Our customers, steel fabricators and plate dealers, cut both sheet and heavy plate and want one machine for both.
We need a rail-mounted gantry cutting machine with one plasma torch and one oxy-fuel torch.

1. Volume: 60 machines a year. Works cost: under 30,000 euros, plasma source included.
2. Cutting area: 3 x 6 m, all of it within reach of each torch. Rail gauge: 4 m, as the customers' bays are laid out.
3. Feed: 4,000 mm/min on both horizontal axes. Cut parts true to 0.5 mm over 1 m.
4. Plasma cutting at 200 A. Flame cutting of steel up to 250 mm thick. Allow 5 kg for each torch with its hoses.
5. The plasma torch must find and follow plate that isn't flat. Either torch must survive striking a tipped-up part.
6. Include a support for plate up to 2 x 3.5 m, with 4 t spread over it. Larger plate lies on the customer's own stands.
7. Space: 7 x 12 m of floor, 2.4 m high. The concrete may be 15 mm out of level along the machine.
8. Transport: under 4.5 t in all, and no single piece longer than 6.5 m.
9. Surroundings: grinding dust, spatter and cutting slag.
10. Supplies on site: 380 V three-phase with neutral, 63 A; compressed air, oxygen and fuel gas. They arrive beside the track.
11. Safety: an emergency stop at each end of the gantry must end motion, gas and arc. Releasing it must restart nothing. The supply must lock off.
12. Maker: a general machine builder with cutting, forming, welding, machining, grinding, painting and electrical shops. Foundries, moulders, gear cutters, extruders, board makers and the usual component dealers supply us.

The designer's answer:

**What the brief turns into**

1. **Travels.** The torches stand 165 mm apart across the machine and 70 mm apart along it. A cross travel of 3,200 mm leaves 3,035 mm common to both, and a long travel of 6,900 mm leaves 6,830 mm.
2. **Loads.** I estimate the moving gantry at 950 kg. With the carriage at its worst end, a wheel carries about 3 kN. Reaching 67 mm/s in 0.2 s takes 950 x 0.333 = 316 N. With 2 % rolling drag (190 N) the long travel needs about 500 N.

**A straight track on a poor floor**

3. **Planed 24 kg/m rail, not ground linear guides.** Ten metres of linear guide a side would need a machined bed, which the cost aim rules out.
4. **Welded bearers under the rails.** Supports stand 2 m apart. The rail alone would sag about 0.5 mm under a 3 kN wheel. An H-shaped bearer 196 mm high sags 3,000 x 2,000³ / (48 x 210,000 x 52.6 million) = 0.05 mm.
5. **Five sections and a tail.** The 6.5 m limit forbids a one-piece track. Each section is 318 rack teeth long (1,998 mm), so the pitch runs on across the joints. Travel and truck need 6.9 + 1.83 = 8.73 m. Four sections with the 0.6 m tail give 8.59 m, so there are five, with spare track at the front. The tail bears only the rear wheels and rollers, and has no rack.
6. **Jack screws in every sleeper.** They have 26 mm of thread left above their lock nuts, against 15 mm of floor error.

**Keeping a 4 m gantry square**

7. **A motor on each side.** With one-sided drive, the guide rollers, 1.67 m apart, would have to hold the far end. A play of 0.2 mm there becomes 0.2 x 4 / 1.67 = 0.5 mm of backlash at the far rail, the whole tolerance. Each motor homes on its own switch, which squares the gantry.
8. **Only the right truck guides.** Four eccentric cam followers grip its rail head, and the left truck floats, so gauge errors can't jam the wheels. If one side sticks while the other pushes 1,400 N, a roller sees 1,400 x 4.05 / 1.67 = 3.4 kN, against 8.5 kN static.
9. **Steppers on rack and pinion.** Servos would cost more, and 67 mm/s doesn't need them. A 20-tooth, module 2 pinion turns at 32 rpm, and a 10:1 reducer puts the motor at 320 rpm. The rated 750 N a side is 15 N m at the pinion, 1.5 N m at the motor before losses. The cross travel uses the same drive, to save variety.
10. **Sprung mesh.** The motor sits on a swing plate, and a 240 N spring presses the pinion onto both tooth flanks, so the mesh has no backlash. The spring has twice the pinion's lever. It holds full mesh to 240 x 170 / (85 x 0.364 + 20) = 800 N. Beyond that a back stop lets the pinion rise only 1 mm of its 4 mm tooth engagement, so the motor should stall before a tooth jumps.

**A beam that carries its own power source**

11. **Source and cooler ride on the beam.** On the floor, the torch lead with its water and pilot wire would have to run through the long cable carrier as well.
12. **Two 100 x 220 x 4 tubes, 630 mm apart overall, joined by ribs and 3 mm skins.** A single 200 x 200 x 8 tube bends about as little as the two tubes without their skins, but has no room for a source 380 mm wide or a broad leg joint. The two tubes alone sag 0.12 mm under a 60 kg carriage at mid-span.
13. **Roller guides on ground seats.** Two twin-shaft guides, 172 mm apart, cost less than ball rails. Welding distorts the beam, so guide seats, shoulder, rack seat and leg pads are ground afterwards in one setting.

**Torches that meet the plate**

14. **Lifts.** A 12 x 4 ball screw and two 16 mm rods give 210 mm of stroke. At 420 rpm that is 1,680 mm/min. Torch and moving parts weigh about 90 N; I allow 200 N with hose drag, and the motor is rated at 900 N. Without power, only the friction of the geared motor would hold the torch, and a sinking torch can crush or burn a hand. So each motor has a spring brake of 0.2 N m that closes when the power goes; through the 14:1 gearbox and the screw it holds 0.2 x 14 x 6.28 / 0.004 = 4,400 N. The brake is 32 mm long and a flat hood leaves only 25 mm, so a cap on the hood stands over each motor.
15. **Breakaway sleeves.** Three magnets hold each torch sleeve on its arm. Three switches at 120° see a lift or tilt from any side. The plasma torch finds the plate by electrical contact of its shield, so thin sheet isn't pressed down, and then follows by arc voltage.

**The table**

16. **Loose slats on a welded frame, 2.5 x 4 m.** The 27 slats lift out when burnt. Fifteen legs stand under the middle tubes and both long sides, 985 mm apart. With legs under the cross tubes only, a compact 4 t block in mid-bay would bring the middle tube to yield, and a load on the table's edge could tip it. At 250 mm thickness, 4 t of steel cover 2.04 m², so at 2 m width they lie on 1.02 m of the table's length. If the middle tube bore it all, that would be 40 / 1.02 x 0.985² / 8 = 4.8 kN m, and 4.8 kN m / 40,100 mm³ = 120 MPa, against a yield of 235 MPa.

**Supplies, gases and stopping**

17. **Carriers.** Dividers keep oxygen, fuel and current apart. Raised troughs take the long carrier's upper run.
18. **Stops.** Emergency stops on the console and on the beam's right end act through a two-channel safety relay. It drops the motor supplies, valves and arc start, and the lift brakes close. Work needs reset, homing and start again. A four-pole main switch takes a padlock.
19. **Dust.** Rubber wipers clean the rails, covers close the lifts, and foam seals the drive cabinet, which has a filter fan.

**How 60 a year are made**

- Casting patterns or press tools wouldn't pay at 60 a year. Frames are S235, laser-cut or sawn, then welded.
- Enclosures: 2 and 3 mm sheet, laser-cut and folded, with clinch nuts where the sheet is too thin for a thread. The two motor caps are turned from S235 bar and welded on the hood.
- Wheels and axles: C45, turned and ground. Racks and pinions: C45, toothed; the pinions' teeth are hardened.
- Lifter blocks: aluminium, sawn and bored, light on the carriage.
- Relay board: FR4, two layers.
- Bought: rails, guides, bearings, cam followers, motors, reducers, ball screws, torches, gas valves, carriers, source, cooler and controls.

**Order of assembly and service**

1. Level the sleepers; bolt on the bearers; lay, join, line up and clamp the rails.
2. Weld the table and drop in the slats.
3. Build each leg with wheels and drive, and lower it onto its rail.
4. Lower the finished beam onto the legs; dowel it and bolt it through plugged holes in its top.
5. Fit the carriage, the cross drive and the bench-tested lifters, then the torches and hood.
6. Fit console, cabinet, source, cooler and carriers; connect, leak-test and cut a test square.

For service, hatches open the trucks, the hood's front comes off by itself (a lift motor or the cross drive needs the whole hood off), and the console's wired plate slides out sideways.

**Check against the brief**

The change asked for under 10 isn't in the model that follows yet; it holds up its release.

1. Cost: not costed; a priced parts list, source included, is due before release. Steppers, planed rail and roller guides serve it.
2. Area and gauge: met, 3,035 x 6,830 mm common to both torches, 4 m gauge.
3. Feed: met by calculation. The long travel needs 500 N of its rated 2 x 750 N; the 60 kg carriage needs 60 x 0.333 = 20 N plus drag, of 750 N. Accuracy: to be tested. There are no encoders, so a stalled motor loses position until the next homing; if stalls show up in the tests, closed-loop steppers must replace these. A 6 m return takes 90 s.
4. Plasma at 200 A: within the source's rating, but missed on the site's 63 A (see 10). Flame cutting at 250 mm: room met on the table. The slats lie at 590 mm and the cabinet's underside at 865 mm, 275 mm above them; with the torches raised in their sleeves, the lower nozzle stands at 869 mm. On a table 50 mm higher, only 200 mm of plate would pass. Whether torch, valves and hoses pass enough cutting oxygen for 250 mm isn't shown; the flow must be worked out before release, then proved by a test cut. Torch load: met, 200 N with hose drag against the lift's 900 N.
5. Height following and breakaway: to be tested. Holding the torches without power: met by calculation, with 4,400 N of brake against 200 N of load.
6. Table: met by calculation, for 4 t spread out and for a 4 t block up to 250 mm thick. The table is smaller than the cutting area and has no levelling screws, so each of its fifteen feet is shimmed until it bears.
7. Space: met, about 6.0 x 10.9 x 2.1 m. Floor error: met, 26 mm of adjustment.
8. Transport: met, about 3.6 t estimated; the longest piece is the beam with its console shelf, 5.63 m.
9. Dust and spatter: to be tested.
10. Supply: missed on one phase at full output. The source draws 38,800 / (1.73 x 380) = 59 A, and the control, fed from one phase, up to 2,000 / 230 = 9 A more. That makes 68 A against 63 A, so full output needs a larger supply. Question to the buyer: can the sites give 80 A? If not, the source must be one that gives its 200 A on 63 - 9 = 54 A; whether one is sold within the cost aim is still to be checked. Air, oxygen and fuel gas: met in layout, each has its coupling beside the track.
11. Safety: met in layout. A stop cuts the lift motors' power too, and their brakes then hold the torches (see 5). The stop function is to be tested on every machine.
12. Maker: the processes are those of its shops and suppliers, except zinc plating and blackening, which must be bought in. Whether its grinder takes the 5.63 m beam in one setting must be settled before release.

design.py (build123d, millimetres) builds the pieces and their assembly, and ends with product, the parts list, where each made piece names the folder of its shop programs. Its other words: bodies: what moves as one, the first standing still; joins: how the copies of a body hold; joints: a tree, each at 0 in the pose drawn; stops: copies that meet at the end of a range; loops: pins that close a linkage; couples: gears, screws, belts and cables; springs: their two ends; cables: drawn only; order: each copy with the way it comes from, and how far; show: about six seconds of the product at work; stands: false if it is held, hung or bolted down; mounted: what a wall, door or bench holds; carries: the load of its use; yearly: how many are made in a year; spec: the ratings, loads, sizes and flows of such a product; drives: what moves each axis; tools: tool points with their payload. Part 1 of 6:

FILE: design.py
"""CNC gantry plasma and flame cutting machine: 4 m gauge, 3 x 6 m cutting area, driven on both sides.

x runs along the beam, y along the rails, z up. The origin lies on the floor, midway between the rails, under the beam's face.
"""
import math
from functools import cache

from build123d import *


UP, DOWN, LEFT, RIGHT, FRONT, BACK = (0, 0, 1), (0, 0, -1), (-1, 0, 0), (1, 0, 0), (0, -1, 0), (0, 1, 0)
CLEAR = {3: 3.4, 4: 4.5, 5: 5.5, 6: 6.6, 8: 9, 10: 11, 12: 13.5, 16: 17.5}  # clearance holes
COARSE = {3: 0.5, 4: 0.7, 5: 0.8, 6: 1, 8: 1.25, 10: 1.5, 12: 1.75, 16: 2}  # thread pitches
CLINCH = {3: (4.2, 6.3, 1.5), 4: (5.4, 7.9, 2), 5: (6.4, 8.7, 2)}  # self-clinching nuts: hole, body, height

# Axes
GAUGE = 4000
LONG_RANGE, CROSS_RANGE, LIFT_RANGE = (-6000, 900), (-410, 2790), (-140, 70)
FEED, LIFT_SPEED = 4000 / 60, 1680 / 60  # mm a second

# Rack and pinion, the same on all three drives
MODULE, PINION_TEETH, PRESSURE_ANGLE, BACKLASH = 2, 20, 20, 0.1
TOOTH = math.pi * MODULE
PITCH_R = MODULE * PINION_TEETH / 2
RACK_FACE, RACK_H, RACK_GAP, RACK_TAP = 20, 25, 0.3, 11
RACK_LINE = RACK_H - MODULE  # from the rack's back to its pitch line
LONG_TEETH, CROSS_TEETH = 318, 732

# Track: five sections and a short tail a side; in a section x points outward from the rail's middle
SECTIONS, SECTION, TRACK_START = 5, LONG_TEETH * TOOTH, -8400
TAIL_L = 600  # it bears the rear wheels while the torches cut the table's far end; the pinions stay off it
BEARER_L, BEARER_W, BEARER_H, FLANGE_T, TOP_FLANGE_T, WEB_T = 1998, 220, 196, 12, 16, 6
WEB_H = BEARER_H - FLANGE_T - TOP_FLANGE_T
STIFFENER_W, STIFFENER_T, SNIPE, STIFFENER_Y, TAIL_STIFFENER_Y = 100, 8, 12, range(-900, 901, 600), (-200, 200)  # on the inner side
SLEEPER_X, SLEEPER_W, SLEEPER_T = (-170, 420), 200, 16
JACK_X, JACK_L, ANCHOR_Y, BEARER_BOLT_X, BEARER_BOLT_INSET = (-140, 170), 50, 65, 75, 50
RAIL_GAP, RAIL_H, RAIL_HEAD, RAIL_FOOT, RAIL_WEB, FOOT_T, HEAD_H = 0.5, 107, 50, 92, 11, 10, 32  # 24 kg/m rail
RAIL_BASE = SLEEPER_T + BEARER_H
RAIL_TOP = RAIL_BASE + RAIL_H
RACK_DROP = 14  # the rack's top lies so far under the rail's
RACK_SCREW_Y, RACK_SINK = (-750, -250, 250, 750), 9
FISHPLATE, FISH_BOLT_Y, FISH_Z = (16, 220, 40), 90, 44
CLAMP_Y, TAIL_CLAMP_Y, CLAMP_X, CLAMP_W, CLAMP_H, CLAMP_TOE, CLAMP_HEEL = (-860, 0, 860), (-160, 160), 76, 60, 40, 33, 103
CLAMP_ROOM, CLAMP_RELIEF, HEEL_W = 3, 3, 12  # beside the rail's foot, and under the bolt
PUSH_AT, PUSH_L, PUSH_TAP = (19, 30), 100, 25  # the screw that lines the rail up: y, z, its length, and its thread in the clamp
STOP_H, STOP_T, BUFFER_Z = 420, 16, 392  # the buffer meets the truck's end plate between its windows
BUFFER = (50, 30, 10, 10)  # diameter, height, stud, stud length
POST_W, POST_Z, POST_T, MAIN_SWITCH, MAIN_SWITCH_Z, MAIN_SWITCH_HOLES = 180, (300, 900), 8, (160, 240, 110), 750, (130, 260)
MAIN_GLANDS, POST_EARTH = {"source": -45, "control": -5, "feed": 45}, (20, -230)  # under the main switch
CAM_X, CAM_SIZE = -98, (20, 100, 75)
TROUGH_X, TROUGH_H, TROUGH_T, TROUGH_INSET = (235, 415), 70, 2, 50
GLIDE_START, GLIDE_L, GLIDES, GLIDE_H, GLIDE_INSET = -3950, 1750, 2, 100, 20  # the raised troughs under the carrier's upper run
GLIDE_ARM_X, GLIDE_ARM_W, GLIDE_ARM_T, GLIDE_Z = (60, 470), 80, 10, RAIL_BASE - TOP_FLANGE_T
CHAIN_X, CHAIN_SCREW = 312, 30  # the long carrier's middle, and its screws to either side
BOX_W, BOX_Y, BOX_GLAND, BOX_GLAND_Z = 90, (90, 240), 26, 38  # the connection box
BOX_GLANDS = {"work": -28, "source": 0, "control": 28}
HOSE_PORTS = {"air": (-60, 22, 16), "oxygen": (-60, 52, 22), "fuel": (60, 28, 19)}  # no coupling fits another: x, z, diameter

# Table
TABLE_W, TABLE_L, TABLE_FRONT, FRAME_Z, TABLE_TOP = 2500, 4000, -3500, 350, 590
CHANNEL, TABLE_TUBE = (120, 53, 5.5), (60, 120, 4, 8)  # tube: width, height, wall, corner
TABLE_LEG_X, TABLE_FOOT = 1190, (140, 80, 8)
SLATS, SLAT_PITCH, SLAT_H, SLAT_T, SLOT_PLAY = 27, 150, 110, 5, 1
COMB_T, COMB_X, SIDE_COMB_H, MIDDLE_COMB_H = 5, 1235, 112, 40
SLAT_NOTCH = 12  # over the middle comb, so that a slat can't be pushed along
FRAME_TOP, TABLE_Y = FRAME_Z + CHANNEL[0], TABLE_FRONT + TABLE_L / 2
CROSS_PITCH, CROSS_L = (TABLE_L - TABLE_TUBE[0]) / 2, TABLE_W - 2 * CHANNEL[1]
LUG_AT, LUG_T = (-1760, 30), 4  # the work lead's bolt: along the side channel, and out from its back
LUG_PAD, SPRING_WASHER = (30, 40, 16), (18.1, 10.2, 2.2)  # DIN 127 B 10
PLATE_SIZE, PLATE_AT, SCALLOPS = (2370, 400, 20), (-70, -730), 5

# Beam: its origin lies on the front bottom edge
BEAM_X, BEAM_D, BEAM_H, BEAM_Z = (-2880, 2140), 630, 220, 1082
TUBE_W, TUBE_WALL, TUBE_R, CAP_T, SKIN_T, SKIN_LAP, SEAM = 100, 4, 8, 4, 3, 12, 2
BEAM_TOP, BEAM_GAP = BEAM_Z + BEAM_H, BEAM_D - 2 * TUBE_W
RIB_X, RIB_T, RIB_HOLE = (-2300, -1700, -1000, -300, 400, 1050, 1700), 5, (260, 120)
PAD_W, PAD_T, LEG_BOLT, LEG_DOWEL, LEG_DOWEL_Y, LEG_WAY = 270, 11.5, (180, 320), (10, 24), 160, 60
GUIDE_X, GUIDE_SPAN, GUIDE_PITCH, GUIDE_SCREWS = (-2880, 1870), 172, 60, 79
SEAT_T, SHOULDER, GROUND = 7.5, (4.5, 10), 0.5  # GROUND: what is ground off seats, pads and carriage plate after welding
GUIDE_W, GUIDE_H, GUIDE_ROD, GUIDE_RODS, GUIDE_ROD_Z, GUIDE_SINK = 22, 18, 8, 26, 11, 5
SLIDER, SLIDER_H, SLIDER_HOLES = (120, 84, 12), 32, (36, 44)
GUIDE_L, GUIDE_MID = GUIDE_X[1] - GUIDE_X[0], sum(GUIDE_X) / 2
CROSS_RACK_L = CROSS_TEETH * TOOTH
CROSS_RACK_MID, CROSS_SCREW_Y, RACK_SEAT = -430, 9, (25, SEAT_T)
CROSS_SCREWS = range(-2250, 2251, 500)
SEAT_OFFSET = 3  # the seat stands back from the pinion
DECK_X, DECK_Y, DECK_T = (440, 1890), (250, 700), 8
DECK_TOP = BEAM_TOP + SKIN_T + DECK_T
BEAM_WAY, TOP_WAY_X = (250, 110, 50), 330  # cable holes in the end caps (y, z, diameter) and the top
CROSS_STOP, CROSS_BUFFER, CROSS_CAM = (10, 30, 30), (20, 15, 6, 8), (60, 20, 20)
KEY_HOLE, PLUG_HEAD = 22, (26.5, 1.5)  # over the leg bolts
HOSE_COVER_X, HOSE_COVER_Y, HOSE_COVER_H, HOSE_COVER_LAP, HOSE_COVER_SCREW_X = (-250, 800), (126, 246), 23, 20, (-200, 275, 750)
HOSE_COVER_WAY = (20, 180, 17)  # in its back: from, to, height
BEAM_LUG, BEAM_LUG_X, BEAM_LUG_Y = (50, 30, 40), (-2830, 1115), 30
SERVICE_X, SERVICE_PLATE = 2005, (260, 190, 8)  # on the beam's back, over the right leg
GAS_PANEL, GAS_BODY, GAS_HOLES, GAS_AT, GAS_PORT = (170, 160, 3), (150, 110, 50), (154, 140), 30, (70, 28)
GAS_OUT, GAS_IN = {"cutting": 60, "preheat": 30, "fuel": 0}, {"oxygen": -32, "fuel": -62}  # its nipples
STATION, STATION_AT, STATION_HOLES, STATION_FLOOR = (68, 68, 53), -92, (40, 54), 3  # the second emergency stop

# Leg and truck: the origin lies on the rail's top, under the beam's middle; x points outward
LEG_W, LEG_T, LEG_H, LEG_KNEE, LEG_FLARE, LEG_BEND = 280, 6, BEAM_Z - RAIL_TOP, 500, 1010, 8
TRUCK_L, TRUCK_TOP, TRUCK_BOTTOM = 1830, 240, -20
LEG_IN, LEG_TOP_T = LEG_W / 2 - LEG_T, 15.5
WHEELBASE, WHEEL_D, WHEEL_W, WHEEL_BORE = 1400, 160, 44, 46
B6205, B6000, B608 = (25, 52, 15), (10, 26, 8), (8, 22, 7)  # bore, outside, width
WHEEL_SEAT, CLIP_GROOVE = 51.98, (55, 2.15)  # N7 for the turning outer rings; DIN 472 52 x 2
AXLE_D, AXLE_END, AXLE_SLOT, SLOT_W, KEEPER, KEEPER_HOLES = 24.98, 12, 4, 5.2, (70, 30, 5), 46
SPACER_D, SPACER_WALL, SPACER_PLAY = 32, 3, 0.5  # the play lies at each welded and painted side
ROLLER, ROLLER_RACE, ROLLER_FLANGE, ROLLER_STUD, ROLLER_KEY = (32, 14), 17, (23, 0.6), (12, 24.8), 6  # cam follower KRE 32
ROLLER_COLLAR, ECCENTRIC = (15, 11), 0.5
ROLLER_Y, ROLLER_Z, ROLLER_PRELOAD, BRIDGE_T, ROLLER_BRIDGE_Y, ROLLER_BRIDGE_T = 835, -12, 0.02, 10, 790, 12
ROLLER_X, ROLLER_BRIDGE_Z = (RAIL_HEAD + ROLLER[0]) / 2 - ROLLER_PRELOAD, ROLLER_Z + ROLLER[1] + ROLLER_FLANGE[1]
RAIL_NOTCH, COVER_T, COVER_HOLES = (-30, 56, 4), 2, [(x, z) for x in (-115, 115) for z in (22, 210)]
END_WINDOW, END_WINDOW_AT = (68, 110), (70, 71)  # for the hex key on a roller's stud and the spanner on its nut
WIPER, WIPER_PRESS, WIPER_PLATE_T, WIPER_HOLES, WIPER_SCREW_Z = (90, 60, 4), 0.3, 3, 56, 40
HATCH_OPEN, HATCH_Z, HATCH_SIZE, HATCH_HOLES = (240, 240), 182, 270, 256
BRACKET_Z, BRACKET_Y, BRACKET_OUT, BRACKET_T = 571, (-68, -2), 385, 8

# Rack drive: the origin lies on the pinion's axis, level with the rack's top; x points away from the rack
PINION_X = RAIL_HEAD / 2 + RACK_LINE + PITCH_R
WALL_X = LEG_IN - PINION_X  # the wall that the spring bears on
BRIDGE_Z, DRIVE_BRIDGE_W, PINION_WAY = 18, 260, 56
SHOULDER_D, SHOULDER_L, SWING_PLAY = 12, 12, 0.1  # ISO 7379
SWING, SWING_ARM, HOLD_X, HOLD_SLIP = (96, 210, SHOULDER_L - SWING_PLAY), 85, -19, 10
SWING_Z = BRIDGE_Z + BRIDGE_T
FLANGE_Z = SWING_Z + SWING[2]
NEMA, NEMA_PILOT, NEMA_HOLES, NEMA_SHAFT = 86, 73, 69.6, 14  # NEMA 34 face
MOTOR_L, MOTOR_FLANGE, REDUCER_L, REDUCTION, OUTPUT_D, OUTPUT_L = 80, 10, 70, 10, 16, 50
KEY, KEY_Z, KEYWAY_TO = (5, 25), 5.5, 10.3  # DIN 6885 5 x 5 x 25
PINION_Z, HUB_D, HUB_TOP, SET_SCREW_Z = (-21, 1), 34, 24, 12
LUG, LUG_X, SPRING_Z = (16, 30, 34), 20, 58
SPRING_D, SPRING_WIRE, SPRING_COILS, SPRING_FREE, SPRING_L = 22, 3, 7, 60, WALL_X - LUG_X  # 240 N: the teeth stay in full mesh up to 800 N
BACK_STOP_GAP, BACK_STOP_Z, BACK_STOP_L = 2, SWING_Z + 6, 35  # beyond that the pinion rises 1 of its 4 mm, and the motor stalls
SWING_ANGLE = math.degrees(math.atan(BACK_STOP_GAP / (2 * SWING_ARM + 4)))
HEAD_GAPS = (2, 2, 1)  # under the heads of the right, left and cross guide bolts, so that the springs bear on the teeth
TIGHT_ANGLE = -math.degrees(BACKLASH / (2 * math.tan(math.radians(PRESSURE_ANGLE)) * SWING_ARM))  # the pinion lies on both flanks
BOLT_SLOT = (18, 9)
GUARD_X, GUARD_W, GUARD_Z, GUARD_T = (-14, 32), 64, -27, 2
PINION_FORCE, PINION_PEAK = 750, 1400  # N: 15 and 28 N m, which the stepper gives at 320 rpm

# Carriage: the origin lies on the beam's face, level with the lifters' undersides
CARRIAGE_X, CARRIAGE_Z, CARRIAGE_W, CARRIAGE_H, CARRIAGE_T = -1188, 976, 300, 524, 9.5
SLIDER_FACE_H = 346  # the plate's back is ground so high for the sliders
CARRIAGE_Y = GROUND - SEAT_T - SLIDER_H  # the plate's back
GUIDE_Z = [BEAM_Z + BEAM_H / 2 + s * GUIDE_SPAN / 2 for s in (-1, 1)]
CROSS_RACK_TOP = BEAM_TOP + RACK_SEAT[1] + RACK_FACE
CROSS_PINION_Y = CARRIAGE_Y + WALL_X
CROSS_RACK_Y = CROSS_PINION_Y + PITCH_R + RACK_LINE  # the rack's back
SHELF_L, SHELF_REACH, CROSS_SWITCH_Y, GUSSET_X, GUSSET_T = 270, 84, 98, 121, 8
HOOD_Y, HOOD_Z, HOOD_T, HOOD_SCREW_Z = (-140, 116), (368, 550), 2, (400, 500)
HOOD_LIP, HOOD_LAP, HOOD_FRONT_SCREW_Y = 16, 24, -126
HOOD_WAYS = [(0, -88, 90), (95, 70, 50)]  # cable holes in its top: x, y, diameter
MOTOR_CAP = (56, 50, 16)  # on the hood, over each lift motor: diameter, bore, height
ARM_X, ARM_Y, ARM_T = (-50, 20), (60, 240), 5
VALVES, VALVE_Z, NIPPLE_L = (76, 60, 90), 445, 12
INLET_X, GLAND_X, INLET_Y = {"fuel": -15, "preheat": 0, "cutting": 15}, 30, -12  # on top of the valve bank
OUTLET_X, OUTLET_Y = (-26, -11, 11, 26), -48

# Torch lifter: the origin lies on the carriage plate's face, under the middle of the base
LIFTER_PITCH, LIFTER_H, BLOCK_W, BLOCK_D, LIFTER_W, LIFTER_T = 165, 366, 126, 90, 135, 2
BASE_H, HEAD_BLOCK_H, LIFT_Y, ROD_X, ROD_D, ROD_TAP = 72, 30, -48, 32, 16, 20
BALL_BUSH, BLOCK_SCREW_X, BLOCK_SINK, FRONT_SCREW_X, LIFT_SWITCH_Y = (16, 28, 70), 54, 37, 35, -76
BACK_T, BACK_SCREW_X, BACK_SINK, BLOCK_DOWEL, BLOCK_DOWEL_X, BLOCK_HOLE_L = 10, 16, 5.5, (6, 16), 40, 10
DOWEL_SLOT = (7, 6.03)  # in each block one dowel has a hole, and the other slides in a slot
CROSSHEAD, CROSSHEAD_Z, ROD_SOCKET, ROD_SINK = (100, 64, 30), 219, 15, 8
LIFT_FOOT, FOOT_Z, FOOT_SOCKET, TORCH_ARM_T = (100, 40, 25), -101, 8, 12
STOP_RING, STOP_RING_BORE, LIFT_SWITCH_GAP = (28, 6), 15.4, 2.5
SCREW_D, LEAD, NUT_D, NUT_FLANGE, NUT_HOLES = 12, 4, 24, (40, 30, 10), 32  # ball screw 12 x 4
TAIL_FLOAT = 1  # under the 608, whose outer ring slides in its seat
CAP_SIZE, CAP_HOLES, CAP_BORE, PILLAR = (72, 44, 4), 54, 21, (10, 2, 41)
GEAR_MOTOR, GEAR_BOSS, GEAR_HOLES, LIFT_SHAFT = (42, 140), 25, 32, 8  # the motor's last 32 are its brake
BEARING_Z = LIFTER_H - 2 * B6000[2]
MOTOR_PLATE_Z = LIFTER_H + CAP_SIZE[2] + PILLAR[2]
ROD_Z = (FOOT_Z + LIFT_FOOT[2] - FOOT_SOCKET, CROSSHEAD_Z + ROD_SOCKET)
PLASMA_REACH, FLAME_REACH, IGNITER_X, TORCH_ARM_W = 242, 172, 125, 50  # from the rods
TORCH_D, PLASMA_TIP, PLASMA_L, FLAME_TIP, FLAME_L, IGNITER_D = 35, -298, 356, -244, 353, 32
SLEEVE_D, SLEEVE_Z, SLEEVE_FLANGE, SLEEVE_SCREW_Z, RING_D = 56, (-10, 58), (82, 14), 38, 90
SLEEVE_SEAT, SPIGOT_D, SPIGOT_LAND, SPIGOT_TIP, CONTACT_R, CONTACT_GAP = 50, 49.9, 2, 44, 34.5, 1
MAGNET, MAGNET_R, MAGNET_ANGLES, CONTACT_ANGLES = (12, 5), 32.5, range(30, 360, 120), range(90, 360, 120)
SLEEVE_BORE, COLLAR_BORE, COLLAR, ARRESTOR_PITCH = TORCH_D + 0.2, IGNITER_D + 0.3, (50, 30), 25

# Console: the origin lies at the front bottom corner of its back
CONSOLE_X, CONSOLE_W, CONSOLE_T = -2995, 360, 2
NOSE, KNEE, BROW = (-495, 83), (-300, 128), (-148, 573)  # corners of its outline: x, z
CONSOLE_CAP, CAP_X, SHELF_X, SHELF_T = (140, 320, 70), -72, (-3490, -2680), 8
FOOT_BAR, FOOT_BAR_X, FOOT_HOLES = (440, 20, 8), -245, 380
BRACE, BRACE_L, BRACE_Y = 25, 260, 28
CNC_PANEL, CNC_BODY, CNC_HOLES, CNC_UP = (300, 204, 8), (276, 180, 85), (288, 192), 305
THC_PANEL, THC_BODY, THC_HOLES, THC_UP = (225, 80, 2), (200, 72, 49), (210, 65), 110
BUTTON_HOLE, BUTTON_Y, BUTTON_UP, KEY_AT = 22.5, (70, 180, 250, 310), 150, (90, 420)  # stop, start, hold, reset
BOARD, BOARD_HOLE, BOARD_AT, STANDOFF = (150, 90, 1.6), 3.2, (215, 385), 8
BOARD_SCREWS = [(x, y) for x in (-70, 0, 70) for y in (-40, 40)]
TERMINALS = {"cabinet": (-53, 38), "carriage": (-24, 38), "height controller": (20, 38), "source": (45, 38), "desk": (-56, -38), "key": (-40, -38),
             "safety relay": (-20, -38), "CNC": (35, -38)}
DESK_UNITS = {"Console terminals": ((160, 56, 40), (200, 250)), "Lift driver": ((80, 50, 30), (240, 175)),
              "Safety relay": ((99, 22.5, 114), (112, 175))}  # size, and y, z on the mounting plate
MOUNT_Y, MOUNT_Z, MOUNT_NOTCH, MOUNT_SCREWS = (45, 305), (145, 440), (125, 385), [(y, z) for y in (60, 295) for z in (225, 318)]
MOUNT_X = -CONSOLE_T - STANDOFF  # where board and units stand
CONSOLE_DOOR, CONSOLE_DOOR_LAP = [(-12, 20), (-12, 510), (-147, 510), (-285, 107), (-285, 20)], 10  # its screws: x, z

# Drive cabinet: the origin lies under the beam's middle, at the cabinet's right wall
CABINET_X, CABINET_TOP, CABINET_FLOOR, CABINET_H, CABINET_D, CABINET_T = 1852, 702, 607, 209, 406, 3
CABINET_FLANGE, CABINET_SCREW_X, CABINET_BAR = 78, (-600, -100), (40, 8)
CABINET_LIP, CABINET_SEAL, CABINET_WAY = 28, (680, 452, 16, 7), (644, 400)  # the seal is squeezed from 7 to 5
DOOR_OPEN, DOOR_AT, DOOR_LAP, GASKET_T, GASKET_GAP = (520, 140), (-300, -108), 20, 3, 2
FILTER_X, FILTER_HOLE, FILTER_FRAME = {"Exit filter": -470, "Filter fan": -130}, 92, (112, 112, 12)
UNIT_LUG, EARTH_LUG_T, LOCK_WASHER_T = 3, 1, 0.6
EARTH_AT, BEAM_EARTH_X, CONSOLE_EARTH = (-110, 170), 1500, (320, 190)  # earth studs of cabinet, beam and console
ELECTRICS = {  # length, width, height, and where each stands on the floor
    "Stepper driver": ((150, 52, 97), [(-125, y) for y in (-150, -80, -10)]),
    "Drive supply": ((215, 115, 50), [(-440, -120)]),
    "Control supply": ((160, 97, 30), [(-470, 20), (-470, 135)]),
    "Contactor": ((75, 45, 85), [(-280, 20)]),
    "Breaker": ((80, 36, 70), [(-280, 90)]),
    "Mains filter": ((80, 50, 40), [(-280, 160)]),
    "Terminal strip": ((160, 40, 40), [(-125, 110)])}
UNIT_SIZE = {name: size for name, (size, _) in (ELECTRICS | DESK_UNITS).items()}

# Plasma source and water cooler: origins at the middle of their undersides
SOURCE, SOURCE_AT, COOLER, COOLER_AT, CASE_FOOT, CASE_LUG = (725, 380, 710), (1502, 470), (490, 250, 280), (770, 440), 24, 5

# Cable carriers: width, height, pitch, bend radius, links
LONG_CHAIN, LONG_BEND = (130, 56, 80, 160, 99), (-14, 32)  # and what a link can turn on the next
LONG_SAG = [(0, RAIL_TOP + BRACKET_Z + LONG_CHAIN[1] / 2), (100, 912), (375, 815), (900, 490), (2150, 275), (3250, 232),
            (4150, 305)]  # the upper run: distance from the leg, height
CROSS_CHAIN_Y, CROSS_FIXED_X, CROSS_CHAIN_SCREW = 185, -440, 18
CROSS_CHAIN, CROSS_BEND = (110, 40, 70, (CARRIAGE_Z + HOOD_Z[1] + ARM_T - BEAM_TOP - SKIN_T) / 2, 42), (-3, 38)
# Dividers keep oxygen, fuel gas and current apart; each line lies so far from the carrier's middle
LONG_DIVIDERS, LONG_LANES = (-17.5, 37.5), {"air": -47.5, "oxygen": -29.5, "control": -10.5, "source": 7, "work": 27.5, "fuel": 47}
CROSS_DIVIDERS, CROSS_LANES = (-24.5, 9, 26), {"multicore": -42, "motor": -30.5, "cutting": -15, "preheat": 0.5, "fuel": 17.5, "torch": 38}
LONG_PINS, CROSS_PINS = [77, 68, 59, 50, *range(40, 27, -1), 25, 22], [3, 8, 13, *range(18, 31), 35]
SPAN_BEND, LEVEL_RUN = 90, 4650  # what a span can turn; from so far off the moving end, or from the bend if that is nearer, the upper run lies level
CHAIN_FOOT, FEED_JOINT = 4, 3  # the long carrier is fed at the third rail joint
JOINT_Y = [TRACK_START + k * SECTION for k in range(SECTIONS + 1)]
SLEEPER_Y = [*JOINT_Y, JOINT_Y[-1] + TAIL_L]
LONG_FIXED_Y, LONG_MOVING_Y = JOINT_Y[FEED_JOINT] - TROUGH_INSET, sum(BRACKET_Y) / 2
CROSS_MOVING_X = sum(ARM_X) / 2


# Features that many pieces share

def at(point, way=UP):
    """A place whose z points along way."""
    return Plane(origin=point, z_dir=way).location


def both(half):
    return (-half, half)


def grid(w, h):
    return [(x, y) for x in both(w / 2) for y in both(h / 2)]


def ring(r, angles):
    return [(r * math.cos(math.radians(a)), r * math.sin(math.radians(a))) for a in angles]


def block(x, y, z, mode=Mode.ADD):
    """A box between two values on each axis."""
    with Locations((sum(x) / 2, sum(y) / 2, sum(z) / 2)):
        Box(abs(x[1] - x[0]), abs(y[1] - y[0]), abs(z[1] - z[0]), mode=mode)


def blocks(w, d, h, points, mode=Mode.ADD):
    """Equal boxes, centred on these points."""
    with Locations(*points):
        Box(w, d, h, mode=mode)


def boss(d, points, way, length, mode=Mode.ADD):
    with Locations(*[at(p, way) for p in points]):
        Cylinder(d / 2, length, align=(Align.CENTER, Align.CENTER, Align.MIN), mode=mode)


def hole(d, points, way, depth):
    boss(d, points, way, depth, Mode.SUBTRACT)


def tapped(d, points, way, depth):
    """A blind thread; its core is drilled three pitches deeper."""
    hole(d, points, way, depth)
    hole(d - COARSE[d], points, way, depth + 3 * COARSE[d])


def reamed(d, points, way, depth):
    """A blind hole for a dowel; it is drilled 2 deeper."""
    hole(d, points, way, depth)
    hole(d - 0.3, points, way, depth + 2)


def rims(part, *radii):
    """The circular edges of these radii."""
    return [e for e in part.edges().filter_by(GeomType.CIRCLE) if any(abs(e.radius - r) < 1e-4 for r in radii)]


def round_corners(sketch, points, radius):
    fillet([sketch.vertices().sort_by_distance((*p, 0))[0] for p in points], radius)


def folded(line, t, r):
    """The section of a bent sheet: one face follows line, the thickness lies to its left; r is the inside radius."""
    points = [Vector(p) for p in line]
    lefts = [Vector(UP).cross((b - a).normalized()) for a, b in zip(points, points[1:])]
    mitres = [lefts[0], *[(a + b) / (1 + a.dot(b)) for a, b in zip(lefts, lefts[1:])], lefts[-1]]
    other = [tuple(p + m * t)[:2] for p, m in zip(points, mitres)]
    with BuildSketch() as section:
        Polygon(*line, *other[::-1], align=None)
        for k in range(1, len(line) - 1):
            inner, outer = (other[k], line[k]) if lefts[k - 1].cross(lefts[k]).Z > 0 else (line[k], other[k])
            round_corners(section, [inner], r)
            round_corners(section, [outer], r + t)
    return section.sketch


def turned(*profile):
    """A round piece about z, from its half section (r, z)."""
    with BuildPart() as part:
        with BuildSketch(Plane.XZ):
            Polygon(*profile, align=None)
        revolve(axis=Axis.Z)
    return part.part


def tube(outside, bore, length):
    return turned((bore / 2, 0), (outside / 2, 0), (outside / 2, length), (bore / 2, length))


def flat_bar(x, y, z):
    """A sawn bar standing on z = 0."""
    with BuildPart() as bar:
        block(both(x / 2), both(y / 2), (0, z))
    return bar.part


def box_tube(length, w, h, wall, r):
    with BuildPart() as bar:
        with BuildSketch(Plane.YZ):
            RectangleRounded(w, h, r)
            RectangleRounded(w - 2 * wall, h - 2 * wall, r - wall, mode=Mode.SUBTRACT)
        extrude(amount=length / 2, both=True)
    return bar.part


def channel(length):
    """Along x, its back on z = 0."""
    w, h, wall = CHANNEL
    with BuildPart() as bar:
        block(both(length / 2), both(w / 2), (0, h))
        block(both(length / 2), both(w / 2 - wall), (wall, h), Mode.SUBTRACT)
    return bar.part


# Standard parts

def shank(d, length):
    return [(0, -length), (d / 2 - 0.1 * d, -length), (d / 2, 0.1 * d - length), (d / 2, 0)]


def socket_screw(d, length, head, key, deep):
    with BuildPart() as screw:
        add(turned(*shank(d, length), *head, (0, head[-1][1])))
        with BuildSketch(Plane.XY.offset(head[-1][1])):
            RegularPolygon(key / 2, 6, major_radius=False)
        extrude(amount=-deep, mode=Mode.SUBTRACT)
    return screw.part


def make_cap_screw(d, length):  # ISO 4762
    head, key = {3: (5.5, 2.5), 4: (7, 3), 5: (8.5, 4), 6: (10, 5), 8: (13, 6), 12: (18, 10)}[d]
    return socket_screw(d, length, [(head / 2, 0), (head / 2, 0.9 * d), (0.45 * head, d)], key, 0.55 * d)


def make_button_screw(d, length):  # ISO 7380
    head, key = {3: (5.7, 2), 4: (7.6, 2.5), 5: (9.5, 3), 6: (10.5, 4)}[d]
    return socket_screw(d, length, [(head / 2, 0), (head / 2, 0.08 * d), (0.45 * head, 0.22 * d), (0.25 * head, 0.55 * d)], key, 0.35 * d)


def make_set_screw(d, length):  # ISO 4026
    return socket_screw(d, length, [(0.45 * d, 0)], d / 2, 0.4 * length)


def make_shoulder_screw():  # ISO 7379, thread M10 x 16
    r, length = SHOULDER_D / 2 - 0.02, SHOULDER_L
    return socket_screw(10, 16, [(r, 0), (r, length), (9, length), (9, length + 8.5), (8.4, length + 9)], 6, 5)


def hexagon(flats, height):
    with BuildPart() as head:
        with BuildSketch():
            RegularPolygon(flats / 2, 6, major_radius=False)
        extrude(amount=height)
    return head.part


def make_hex_bolt(d, length):  # ISO 4017
    with BuildPart() as bolt:
        add(hexagon(*{8: (13, 5.3), 10: (16, 6.4), 12: (18, 7.5), 16: (24, 10)}[d]))
        add(turned(*shank(d, length), (0, 0)))
    return bolt.part


def make_nut(d, flats, height):
    with BuildPart() as nut:
        add(hexagon(flats, height))
        Hole(d / 2)
    return nut.part


def make_shaft_nut():
    """M10 x 1, locked by a brass-tipped set screw; its boss bears on the inner ring only."""
    with BuildPart() as nut:
        add(tube(14.5, 10, 1))
        with Locations((0, 0, 1)):
            add(make_nut(10, 16, 7))
        hole(3, [(0, 8, 4.5)], FRONT, 1.5)
    return nut.part


def make_clinch_nut(d):
    neck, body, height = CLINCH[d]
    return turned((d / 2, -0.9), (neck / 2, -0.9), (neck / 2, 0), (body / 2, 0), (body / 2, height), (d / 2, height))


def make_earth_stud():  # self-clinching, M5 x 12
    return turned((0, 0), (2.5, 0), (2.5, 11.4), (1.9, 12), (0, 12))


def make_dowel(d, length):  # ISO 2338 m6
    r, c = d / 2, d / 10
    return turned((0, 0), (r - c, 0), (r, c), (r, length - c), (r - c, length), (0, length))


def make_inner_ring(bore, outside, width):
    return tube(bore + 0.32 * (outside - bore), bore, width)


def make_outer_ring(bore, outside, width):
    return tube(outside, bore + 0.32 * (outside - bore) + 0.6, width)


def make_circlip():  # DIN 472 52 x 2, as it sits in its groove
    with BuildPart() as clip:
        add(tube(CLIP_GROOVE[0], 47, 2))
        block((0, 30), both(5), (0, 2), Mode.SUBTRACT)
    return clip.part


def make_buffer(d, height, stud, length):
    return turned(*shank(stud, length), (d / 2, 0), (d / 2, 0.8 * height), (0.4 * d, height), (0, height))


def make_proximity_switch(d, length):
    """Its sensing face lies on z = 0."""
    return turned((0, 0), (d / 2 - 0.5, 0), (d / 2, 0.5), (d / 2, length), (0, length))


def make_magnet():
    return turned((0, 0), (MAGNET[0] / 2, 0), (MAGNET[0] / 2, MAGNET[1]), (0, MAGNET[1]))


def make_grommet(d, t):
    """It lines a hole of d in a wall that lies between z = 0 and t."""
    r, lip = d / 2, 2
    return turned((r - 3, -lip), (r + lip, -lip), (r + lip, 0), (r, 0), (r, t), (r + lip, t), (r + lip, t + lip), (r - 3, t + lip))


def make_hole_plug():
    """Its head lies on z = 0; its lip springs out under the sheet."""
    (d, h), r = PLUG_HEAD, KEY_HOLE / 2
    return turned((0, 0), (r - 1.3, 0), (r - 1.3, -9), (r - 0.5, -9), (r + 0.4, -SKIN_T - 0.8), (r - 0.05, -SKIN_T), (r - 0.05, 0), (d / 2, 0),
                  (d / 2, h - 0.3), (d / 4, h), (0, h))


# Track

def trough_holes(y):
    return [(CHAIN_X + x, v) for x in both(CHAIN_SCREW) for v in both(y)]


def make_sleeper():
    """Its two jack screws level the track; then it is grouted and anchored."""
    with BuildPart() as sleeper:
        block(SLEEPER_X, both(SLEEPER_W / 2), (0, SLEEPER_T))
        fillet(sleeper.edges().filter_by(Axis.Z), 8)
        hole(CLEAR[16], [(x, y, 0) for x in JACK_X for y in both(ANCHOR_Y)], UP, SLEEPER_T)  # for the foundation's M16 anchors
        hole(16, [(x, 0, 0) for x in JACK_X], UP, SLEEPER_T)
        hole(12, [(x, y, 0) for x in both(BEARER_BOLT_X) for y in both(BEARER_BOLT_INSET)], UP, SLEEPER_T)
        hole(6, [(x, y, 0) for x, y in trough_holes(TROUGH_INSET)], UP, SLEEPER_T)
    return sleeper.part


def bottom_flange(length):
    with BuildPart() as flange:
        add(flat_bar(BEARER_W, length, FLANGE_T))
        hole(CLEAR[12], [(x, y, 0) for x in both(BEARER_BOLT_X) for y in both(length / 2 - BEARER_BOLT_INSET)], UP, FLANGE_T)
    return flange.part


def top_flange(length, clamps):
    with BuildPart() as flange:
        add(flat_bar(BEARER_W, length, TOP_FLANGE_T))
        hole(16, [(x, y, 0) for x in both(CLAMP_X) for y in clamps], UP, TOP_FLANGE_T)
    return flange.part


def make_bottom_flange():
    return bottom_flange(BEARER_L)


def make_bearer_web():
    return flat_bar(WEB_T, BEARER_L, WEB_H)


def make_top_flange():
    return top_flange(BEARER_L, CLAMP_Y)


def make_tail_bottom_flange():
    return bottom_flange(TAIL_L)


def make_tail_web():
    return flat_bar(WEB_T, TAIL_L, WEB_H)


def make_tail_top_flange():
    return top_flange(TAIL_L, TAIL_CLAMP_Y)


def make_stiffener():
    """It keeps the web from leaning under the pinion's side force; its corners clear the web's welds."""
    with BuildPart() as stiffener:
        block((-STIFFENER_W, 0), both(STIFFENER_T / 2), (0, WEB_H))
        chamfer(stiffener.edges().filter_by(Axis.Y).group_by(Axis.X)[-1], SNIPE)
    return stiffener.part


def fish_holes(pitch):
    return [(-RAIL_WEB / 2, y, FISH_Z) for y in both(pitch / 2 - FISH_BOLT_Y)]


def make_rail(pitch, rack_screws=()):
    """Rolled rail as sold for cutting machines: head planed on three sides and drilled for the rack, web tapped for the fishplates."""
    head, neck, z = RAIL_HEAD / 2, RAIL_H - HEAD_H, RAIL_H - RACK_DROP - RACK_FACE / 2
    with BuildPart() as rail:
        with BuildSketch(Plane.XZ):
            Polygon((0, 0), (RAIL_FOOT / 2, 0), (RAIL_FOOT / 2, FOOT_T), (CLAMP_TOE - CLAMP_ROOM, FOOT_T), (RAIL_WEB / 2, 2 * FOOT_T),
                    (RAIL_WEB / 2, neck - 7), (head, neck), (head, RAIL_H - 1), (head - 1, RAIL_H), (0, RAIL_H), align=None)
            mirror(about=Plane.YZ)
        extrude(amount=(pitch - RAIL_GAP) / 2, both=True)
        hole(12, fish_holes(pitch), RIGHT, RAIL_WEB)
        for y in rack_screws:
            hole(CLEAR[6], [(-head, y, z)], RIGHT, RAIL_HEAD)
            hole(11, [(-head, y, z)], RIGHT, RACK_SINK)
    return rail.part


def make_fishplate():
    """It ties two rails together once their heads are flush and their racks are in pitch."""
    t, length, height = FISHPLATE
    with BuildPart() as plate:
        block((0, t), both(length / 2), both(height / 2))
        hole(CLEAR[12], [(0, y, 0) for y in both(FISH_BOLT_Y)], RIGHT, t)
    return plate.part


def rack(teeth):
    """Along x, its back on y = 0, with half a gap at each end."""
    lean, half, root = math.tan(math.radians(PRESSURE_ANGLE)), (teeth * TOOTH - RACK_GAP) / 2, RACK_LINE - 1.25 * MODULE
    foot, tip = TOOTH / 4 + 1.25 * MODULE * lean, TOOTH / 4 - MODULE * lean
    middles = [(k + 0.5 - teeth / 2) * TOOTH for k in range(teeth)]
    flanks = [p for x in middles for p in ((x - foot, root), (x - tip, RACK_H), (x + tip, RACK_H), (x + foot, root))]
    outline = Wire.make_polygon([(x, y, -RACK_FACE / 2) for x, y in [(-half, root), (-half, 0), (half, 0), (half, root), *flanks[::-1]]])
    return Solid.extrude(Face(outline), (0, 0, RACK_FACE))


def make_long_rack():
    with BuildPart() as bar:
        add(rack(LONG_TEETH))
        tapped(6, [(x, 0, 0) for x in RACK_SCREW_Y], BACK, RACK_TAP)
    return bar.part


def make_rail_clamp():
    """The bolt's axis is z. It stands only on its heel and on the rail's foot, so its toe takes a third of the bolt's force."""
    toe, heel, (y, z) = CLAMP_TOE - CLAMP_X, CLAMP_HEEL - CLAMP_X, PUSH_AT
    with BuildPart() as clamp:
        block((toe, heel), both(CLAMP_W / 2), (0, CLAMP_H))
        block((toe, RAIL_FOOT / 2 + CLAMP_ROOM - CLAMP_X), both(CLAMP_W / 2), (0, FOOT_T), Mode.SUBTRACT)
        block((toe, heel - HEEL_W), both(CLAMP_W / 2), (0, CLAMP_RELIEF), Mode.SUBTRACT)
        Hole(CLEAR[16] / 2)
        hole(CLEAR[10], [(toe, y, z)], RIGHT, heel - toe - PUSH_TAP)
        hole(10, [(heel, y, z)], LEFT, PUSH_TAP)
    return clamp.part


def make_end_stop():
    with BuildPart() as stop:
        with BuildSketch(Plane.XZ) as outline:
            Polygon((-BEARER_W / 2, 0), (BEARER_W / 2, 0), (BEARER_W / 2, RAIL_TOP), (50, STOP_H), (-50, STOP_H), (-BEARER_W / 2, RAIL_TOP),
                    align=None)
            round_corners(outline, [(50, STOP_H), (-50, STOP_H)], 15)
        extrude(amount=STOP_T)
        hole(BUFFER[2], [(0, 0, BUFFER_Z)], FRONT, STOP_T)
    return stop.part


def make_limit_cam():
    return flat_bar(*CAM_SIZE)


def trough(length, height, screw_y):
    left, right = TROUGH_X
    with BuildPart() as part:
        with BuildSketch(Plane.XZ):
            add(folded([(left, height), (left, 0), (right, 0), (right, height)], TROUGH_T, TROUGH_T))
        extrude(amount=length / 2, both=True)
        hole(CLEAR[6], [(x, y, 0) for x, y in trough_holes(screw_y)], UP, TROUGH_T)
    return part.part


def make_trough():
    return trough(BEARER_L, TROUGH_H, SECTION / 2 - TROUGH_INSET)


def make_glide_trough():
    return trough(GLIDE_L - SEAM, GLIDE_H, GLIDE_L / 2 - GLIDE_INSET)


def make_glide_arm():
    with BuildPart() as arm:
        block(GLIDE_ARM_X, both(GLIDE_ARM_W / 2), (-GLIDE_ARM_T, 0))
        hole(6, [(x, y, 0) for x, y in trough_holes(GLIDE_INSET)], DOWN, GLIDE_ARM_T)
    return arm.part


def make_switch_post():
    """It is left bare under the lug that earths the track."""
    with BuildPart() as post:
        block(both(POST_W / 2), [z - MAIN_SWITCH_Z for z in POST_Z], (-POST_T, 0))
        fillet(post.edges().filter_by(Axis.Z), 8)
        hole(6, [(x, y, 0) for x, y in grid(*MAIN_SWITCH_HOLES)], DOWN, POST_T)
        hole(5, [(*POST_EARTH, 0)], DOWN, POST_T)
    return post.part


def make_main_switch():
    """Its back lies on z = 0; its handle takes a padlock."""
    w, h, d = MAIN_SWITCH
    with BuildPart() as case:
        add(flat_bar(w, h, d))
        fillet(case.edges().filter_by(Axis.Z), 8)
        add(flat_bar(w, MAIN_SWITCH_HOLES[1] + 20, POST_T / 2))
        hole(CLEAR[6], [(x, y, 0) for x, y in grid(*MAIN_SWITCH_HOLES)], UP, POST_T / 2)
        boss(66, [(0, 30, d)], UP, 8)
        block(both(7), (0, 60), (d, d + 32))
        hole(8, [(-7, 48, d + 20)], RIGHT, 14)
        block(both(20), (-85, -40), (d, d + 6))  # flap over the control's breaker
        boss(30, [(x, -h / 2, d / 2) for x in MAIN_GLANDS.values()], FRONT, BOX_GLAND)
        boss(14, [(POST_EARTH[0], -h / 2, 20)], FRONT, BOX_GLAND)
    return case.part


def make_supply_box():
    """Mains, control supply and work lead end in the box; air and gases on couplings in the open air beside it."""
    front, back = BOX_Y
    with BuildPart() as case:
        block(both(BOX_W / 2), BOX_Y, (CHAIN_FOOT, 70))
        fillet(case.edges().filter_by(Axis.Z), 4)
        block(both(BOX_W / 2), (-10, back), (0, CHAIN_FOOT))
        hole(CLEAR[6], [(x, 0, 0) for x in both(CHAIN_SCREW)], UP, CHAIN_FOOT)
        block(both(72), (front + 40, front + 44), (8, 66))
        for x, z, d in HOSE_PORTS.values():
            boss(d, [(x, front, z)], BACK, 85)
        boss(BOX_GLAND, [(x, back, BOX_GLAND_Z) for x in BOX_GLANDS.values()], BACK, BOX_GLAND)
    return case.part


# Table

SLAT_Y = [(k - (SLATS - 1) / 2) * SLAT_PITCH for k in range(SLATS)]


def make_side_channel():
    return channel(TABLE_L)


def make_lug_pad():
    """It stays bare, under contact grease: the cutting current leaves the table here."""
    with BuildPart() as pad:
        add(flat_bar(*LUG_PAD))
        Hole(5)
    return pad.part


def make_table_leg():
    return channel(FRAME_Z - TABLE_FOOT[2])


def make_cross_tube():
    return box_tube(CROSS_L, *TABLE_TUBE)


def make_middle_tube():
    return box_tube(CROSS_PITCH - TABLE_TUBE[0], *TABLE_TUBE)


def make_table_foot():
    return flat_bar(*TABLE_FOOT)


def comb(height, step=0):
    with BuildPart() as holder:
        with BuildSketch(Plane.YZ):
            Rectangle(TABLE_L - 2 * TABLE_TUBE[3], height, align=(Align.CENTER, Align.MIN))
            with Locations(*[(y, TABLE_TOP - SLAT_H - FRAME_TOP + step) for y in SLAT_Y]):
                Rectangle(SLAT_T + SLOT_PLAY, height, align=(Align.CENTER, Align.MIN), mode=Mode.SUBTRACT)
        extrude(amount=COMB_T / 2, both=True)
    return holder.part


def make_side_comb():
    return comb(SIDE_COMB_H)


def make_middle_comb():
    return comb(MIDDLE_COMB_H, SLAT_NOTCH)


def make_slat():
    with BuildPart() as slat:
        add(flat_bar(TABLE_W - 10, SLAT_T, SLAT_H))
        block(both((COMB_T + SLOT_PLAY) / 2), both(SLAT_T), (0, SLAT_NOTCH), Mode.SUBTRACT)
    return slat.part


def make_workpiece():
    """The rest of a plate from which discs were cut."""
    length, width, t = PLATE_SIZE
    edge = [(length * (k / SCALLOPS - 0.5), -width / 2) for k in range(SCALLOPS + 1)]
    with BuildPart() as plate:
        with BuildSketch():
            with BuildLine():
                for a, b in zip(edge, edge[1:]):
                    SagittaArc(a, b, 90)
                Polyline(edge[-1], (length / 2, width / 2), (-length / 2, width / 2), edge[0])
            make_face()
        extrude(amount=t)
    return plate.part


def make_work_lug():
    with BuildPart() as lug:
        with BuildSketch(Plane.XZ):
            add(folded([(-12, 0), (24, 0), (24, -25)], LUG_T, 2))
        extrude(amount=11, both=True)
        boss(18, [(26, 0, -22)], DOWN, 35)
        hole(CLEAR[10], [(0, 0, 0)], UP, LUG_T)
    return lug.part


# Beam

GUIDE_HOLES = [(k - (GUIDE_SCREWS - 1) / 2) * GUIDE_PITCH for k in range(GUIDE_SCREWS)]
TUBE_X = (BEAM_X[0] + CAP_T, BEAM_X[1] - CAP_T)
TUBE_MID = sum(TUBE_X) / 2
KEY_HOLES = [(leg + x, BEAM_D / 2 + y) for leg in both(GAUGE / 2) for x, y in grid(*LEG_BOLT)]
HOSE_COVER_SCREWS = [(x, HOSE_COVER_Y[0] - 12) for x in HOSE_COVER_SCREW_X]
TOP_NUTS = [(CROSS_FIXED_X, CROSS_CHAIN_Y + y) for y in both(CROSS_CHAIN_SCREW)] + HOSE_COVER_SCREWS
GAS_SCREWS, STATION_SCREWS = [(GAS_AT + x, y) for x, y in grid(*GAS_HOLES)], [(STATION_AT + x, y) for x, y in grid(*STATION_HOLES)[::3]]


def make_beam_tube():
    return box_tube(TUBE_X[1] - TUBE_X[0], TUBE_W, BEAM_H, TUBE_WALL, TUBE_R)


def make_beam_rib():
    with BuildPart() as rib:
        with BuildSketch(Plane.YZ):
            Rectangle(BEAM_GAP, BEAM_H)
            RectangleRounded(*RIB_HOLE, 40, mode=Mode.SUBTRACT)
        extrude(amount=RIB_T / 2, both=True)
    return rib.part


def make_beam_top():
    with BuildPart() as top:
        block(TUBE_X, both(BEAM_GAP / 2 + SKIN_LAP), (0, SKIN_T))
        hole(KEY_HOLE, [(x, y - BEAM_D / 2, 0) for x, y in KEY_HOLES], UP, SKIN_T)
        hole(LEG_WAY, [(TOP_WAY_X, 0, 0)], UP, SKIN_T)
        hole(CLINCH[5][0], [(x, y - BEAM_D / 2, 0) for x, y in TOP_NUTS], UP, SKIN_T)
        hole(5, [(BEAM_EARTH_X, 0, 0)], UP, SKIN_T)
    return top.part


def make_beam_floor():
    """It closes the box between the legs, and is the cabinet's roof, with the way for its cables."""
    with BuildPart() as floor:
        block(both((GAUGE - LEG_W) / 2 - SEAM), both(BEAM_GAP / 2 + SKIN_LAP), (-SKIN_T, 0))
        with BuildSketch():
            with Locations((CABINET_X - CABINET_TOP / 2, 0)):
                RectangleRounded(*CABINET_WAY, 15)
        extrude(amount=-SKIN_T, mode=Mode.SUBTRACT)
    return floor.part


def make_overhang_floor():
    """It is notched for the console's shelf."""
    with BuildPart() as floor:
        block((TUBE_X[0], -(LEG_W + GAUGE) / 2 - SEAM), both(BEAM_GAP / 2 + SKIN_LAP), (-SKIN_T, 0))
        block((BEAM_X[0], SHELF_X[1] + SEAM), (-BEAM_D / 2, CONSOLE_W - BEAM_D / 2 + SEAM), (-SKIN_T, 0), Mode.SUBTRACT)
    return floor.part


def make_cabinet_bar():
    with BuildPart() as bar:
        block((-CABINET_TOP, 0), both(CABINET_BAR[0] / 2), (0, CABINET_BAR[1]))
        hole(6, [(x, 0, 0) for x in CABINET_SCREW_X], UP, CABINET_BAR[1])
    return bar.part


def make_beam_cap():
    y, z, d = BEAM_WAY
    with BuildPart() as cap:
        block((0, CAP_T), (0, BEAM_D), (0, BEAM_H))
        fillet(cap.edges().filter_by(Axis.X), TUBE_R)
        hole(d, [(0, y, z)], RIGHT, CAP_T)
    return cap.part


def make_leg_pad():
    with BuildPart() as pad:
        add(flat_bar(PAD_W, BEAM_GAP, PAD_T))
        hole(CLEAR[12], [(x, y, 0) for x, y in grid(*LEG_BOLT)], UP, PAD_T)
        hole(LEG_DOWEL[0], [(0, y, 0) for y in both(LEG_DOWEL_Y)], UP, PAD_T)
        Hole(LEG_WAY / 2)
    return pad.part


def make_guide_seat():
    """The welded beam is aged and straightened; then seats, shoulder and pads are ground in one setting, not planed"""
    with BuildPart() as seat:
        add(flat_bar(GUIDE_L, GUIDE_W, SEAT_T))
        hole(5, [(x, 0, 0) for x in GUIDE_HOLES], UP, SEAT_T)
    return seat.part


def make_guide_shoulder():
    """The lower guide lies against it; the upper one is set from the lower before its screws are tightened."""
    return flat_bar(GUIDE_L, *SHOULDER)


def make_guide():
    """Twin-shaft guide: an aluminium body with two hardened rods."""
    with BuildPart() as guide:
        with BuildSketch(Plane.YZ):
            Rectangle(GUIDE_W, GUIDE_H, align=(Align.CENTER, Align.MIN))
            with Locations(*[(y, GUIDE_ROD_Z) for y in both(GUIDE_RODS / 2)]):
                Circle(GUIDE_ROD / 2)
        extrude(amount=GUIDE_L / 2, both=True)
        hole(CLEAR[5], [(x, 0, 0) for x in GUIDE_HOLES], UP, GUIDE_H)
        hole(9.5, [(x, 0, GUIDE_H) for x in GUIDE_HOLES], DOWN, GUIDE_SINK)
    return guide.part

def make_slider():
    """The guide's roller block, with four grooved rollers."""
    length, width, t = SLIDER
    with BuildPart() as slider:
        block(both(length / 2), both(width / 2), (SLIDER_H - t, SLIDER_H))
        boss(26, [(x, y, GUIDE_ROD_Z - 5.5) for x, y in grid(84, 56)], UP, 11)
        boss(10, [(x, y, GUIDE_ROD_Z) for x, y in grid(84, 56)], UP, 10)
        hole(GUIDE_ROD + 0.1, [(-length / 2, y, GUIDE_ROD_Z) for y in both(GUIDE_RODS / 2)], RIGHT, length)
        hole(6, [(x, y, SLIDER_H) for x, y in grid(*SLIDER_HOLES)], DOWN, t)
    return slider.part


def make_rack_seat():
    with BuildPart() as seat:
        block(both(round(CROSS_RACK_L / 2)), both(RACK_SEAT[0] / 2), (0, RACK_SEAT[1]))
        hole(5, [(x, -SEAT_OFFSET, 0) for x in CROSS_SCREWS], UP, RACK_SEAT[1])
    return seat.part


def make_cross_rack():
    with BuildPart() as bar:
        add(rack(CROSS_TEETH))
        hole(CLEAR[5], [(x, CROSS_SCREW_Y, RACK_FACE / 2) for x in CROSS_SCREWS], DOWN, RACK_FACE)
    return bar.part


def case_holes(size):
    return grid(size[0] - 120, size[1] + 24)


def make_deck():
    with BuildPart() as deck:
        block(DECK_X, DECK_Y, (0, DECK_T))
        fillet(deck.edges().filter_by(Axis.Z), 15)
        hole(6, [(u + x, v + y, 0) for size, (u, v) in ((SOURCE, SOURCE_AT), (COOLER, COOLER_AT)) for x, y in case_holes(size)], UP, DECK_T)
    return deck.part


def make_cross_stop():
    with BuildPart() as stop:
        add(flat_bar(*CROSS_STOP))
        hole(CROSS_BUFFER[2], [(-CROSS_STOP[0] / 2, 0, CROSS_STOP[2] / 2)], RIGHT, CROSS_STOP[0])
    return stop.part


def make_cross_cam():
    return flat_bar(*CROSS_CAM)


def make_beam_lug():
    with BuildPart() as lug:
        add(flat_bar(*BEAM_LUG))
        tapped(10, [(0, 0, 0)], UP, 18)
    return lug.part


def make_hose_cover():
    """At long reach the small carrier's upper run sags and glides on it, clear of hoses and torch lead."""
    (front, back), (left, right), h = HOSE_COVER_Y, HOSE_COVER_X, HOSE_COVER_H
    with BuildPart() as cover:
        with BuildSketch(Plane.YZ.offset(left)):
            add(folded([(front - HOSE_COVER_LAP, 0), (front, 0), (front, h), (back, h), (back, 0)], COVER_T, COVER_T))
        extrude(amount=right - left)
        block(HOSE_COVER_WAY[:2], (back, back + COVER_T), (0, HOSE_COVER_WAY[2]), Mode.SUBTRACT)
        hole(CLEAR[5], [(x, y, 0) for x, y in HOSE_COVER_SCREWS], UP, COVER_T)
    return cover.part


def make_service_plate():
    t = SERVICE_PLATE[2]
    with BuildPart() as plate:
        add(flat_bar(*SERVICE_PLATE))
        fillet(plate.edges().filter_by(Axis.Z), 8)
        hole(5, [(x, y, 0) for x, y in GAS_SCREWS], UP, t)
        hole(4, [(x, y, 0) for x, y in STATION_SCREWS], UP, t)
    return plate.part


def make_gas_panel():
    """Cutting oxygen, preheat oxygen and fuel gas each have a regulator and a gauge."""
    (_, h, d), (top, z) = GAS_BODY, GAS_PORT
    with BuildPart() as panel:
        add(flat_bar(*GAS_PANEL))
        add(flat_bar(*GAS_BODY))
        hole(CLEAR[5], [(x, y, 0) for x, y in grid(*GAS_HOLES)], UP, GAS_PANEL[2])
        boss(42, [(x, 28, d) for x in (-50, 0, 50)], UP, 22)
        boss(32, [(x, -25, d) for x in (-50, 0, 50)], UP, 45)
        boss(17, [(x, h / 2, z) for x in (*GAS_OUT.values(), *GAS_IN.values())], BACK, top - h / 2)
    return panel.part


def make_stop_station():
    _, h, d = STATION
    with BuildPart() as station:
        add(flat_bar(*STATION))
        fillet(station.edges().filter_by(Axis.Z), 5)
        add(turned((0, d), (14.5, d), (14.5, d + 11), (9, d + 11), (9, d + 20), (20, d + 22), (20, d + 32), (12, d + 39), (0, d + 39)))
        hole(CLEAR[4], [(x, y, 0) for x, y in grid(*STATION_HOLES)], UP, d)
        hole(9, [(x, y, STATION_FLOOR) for x, y in grid(*STATION_HOLES)], UP, d)
        boss(20, [(0, -h / 2, d / 3)], FRONT, 14)
    return station.part


# Legs and trucks

LEG_LINE = [(BEAM_D / 2, LEG_H), (BEAM_D / 2, LEG_KNEE), (LEG_FLARE / 2, TRUCK_TOP), (TRUCK_L / 2, TRUCK_TOP)]
AXLES = [(y, WHEEL_D / 2) for y in both(WHEELBASE / 2)]
KEEPER_Z = (WHEEL_D + B6205[0]) / 2 - AXLE_SLOT  # the keeper's lower edge
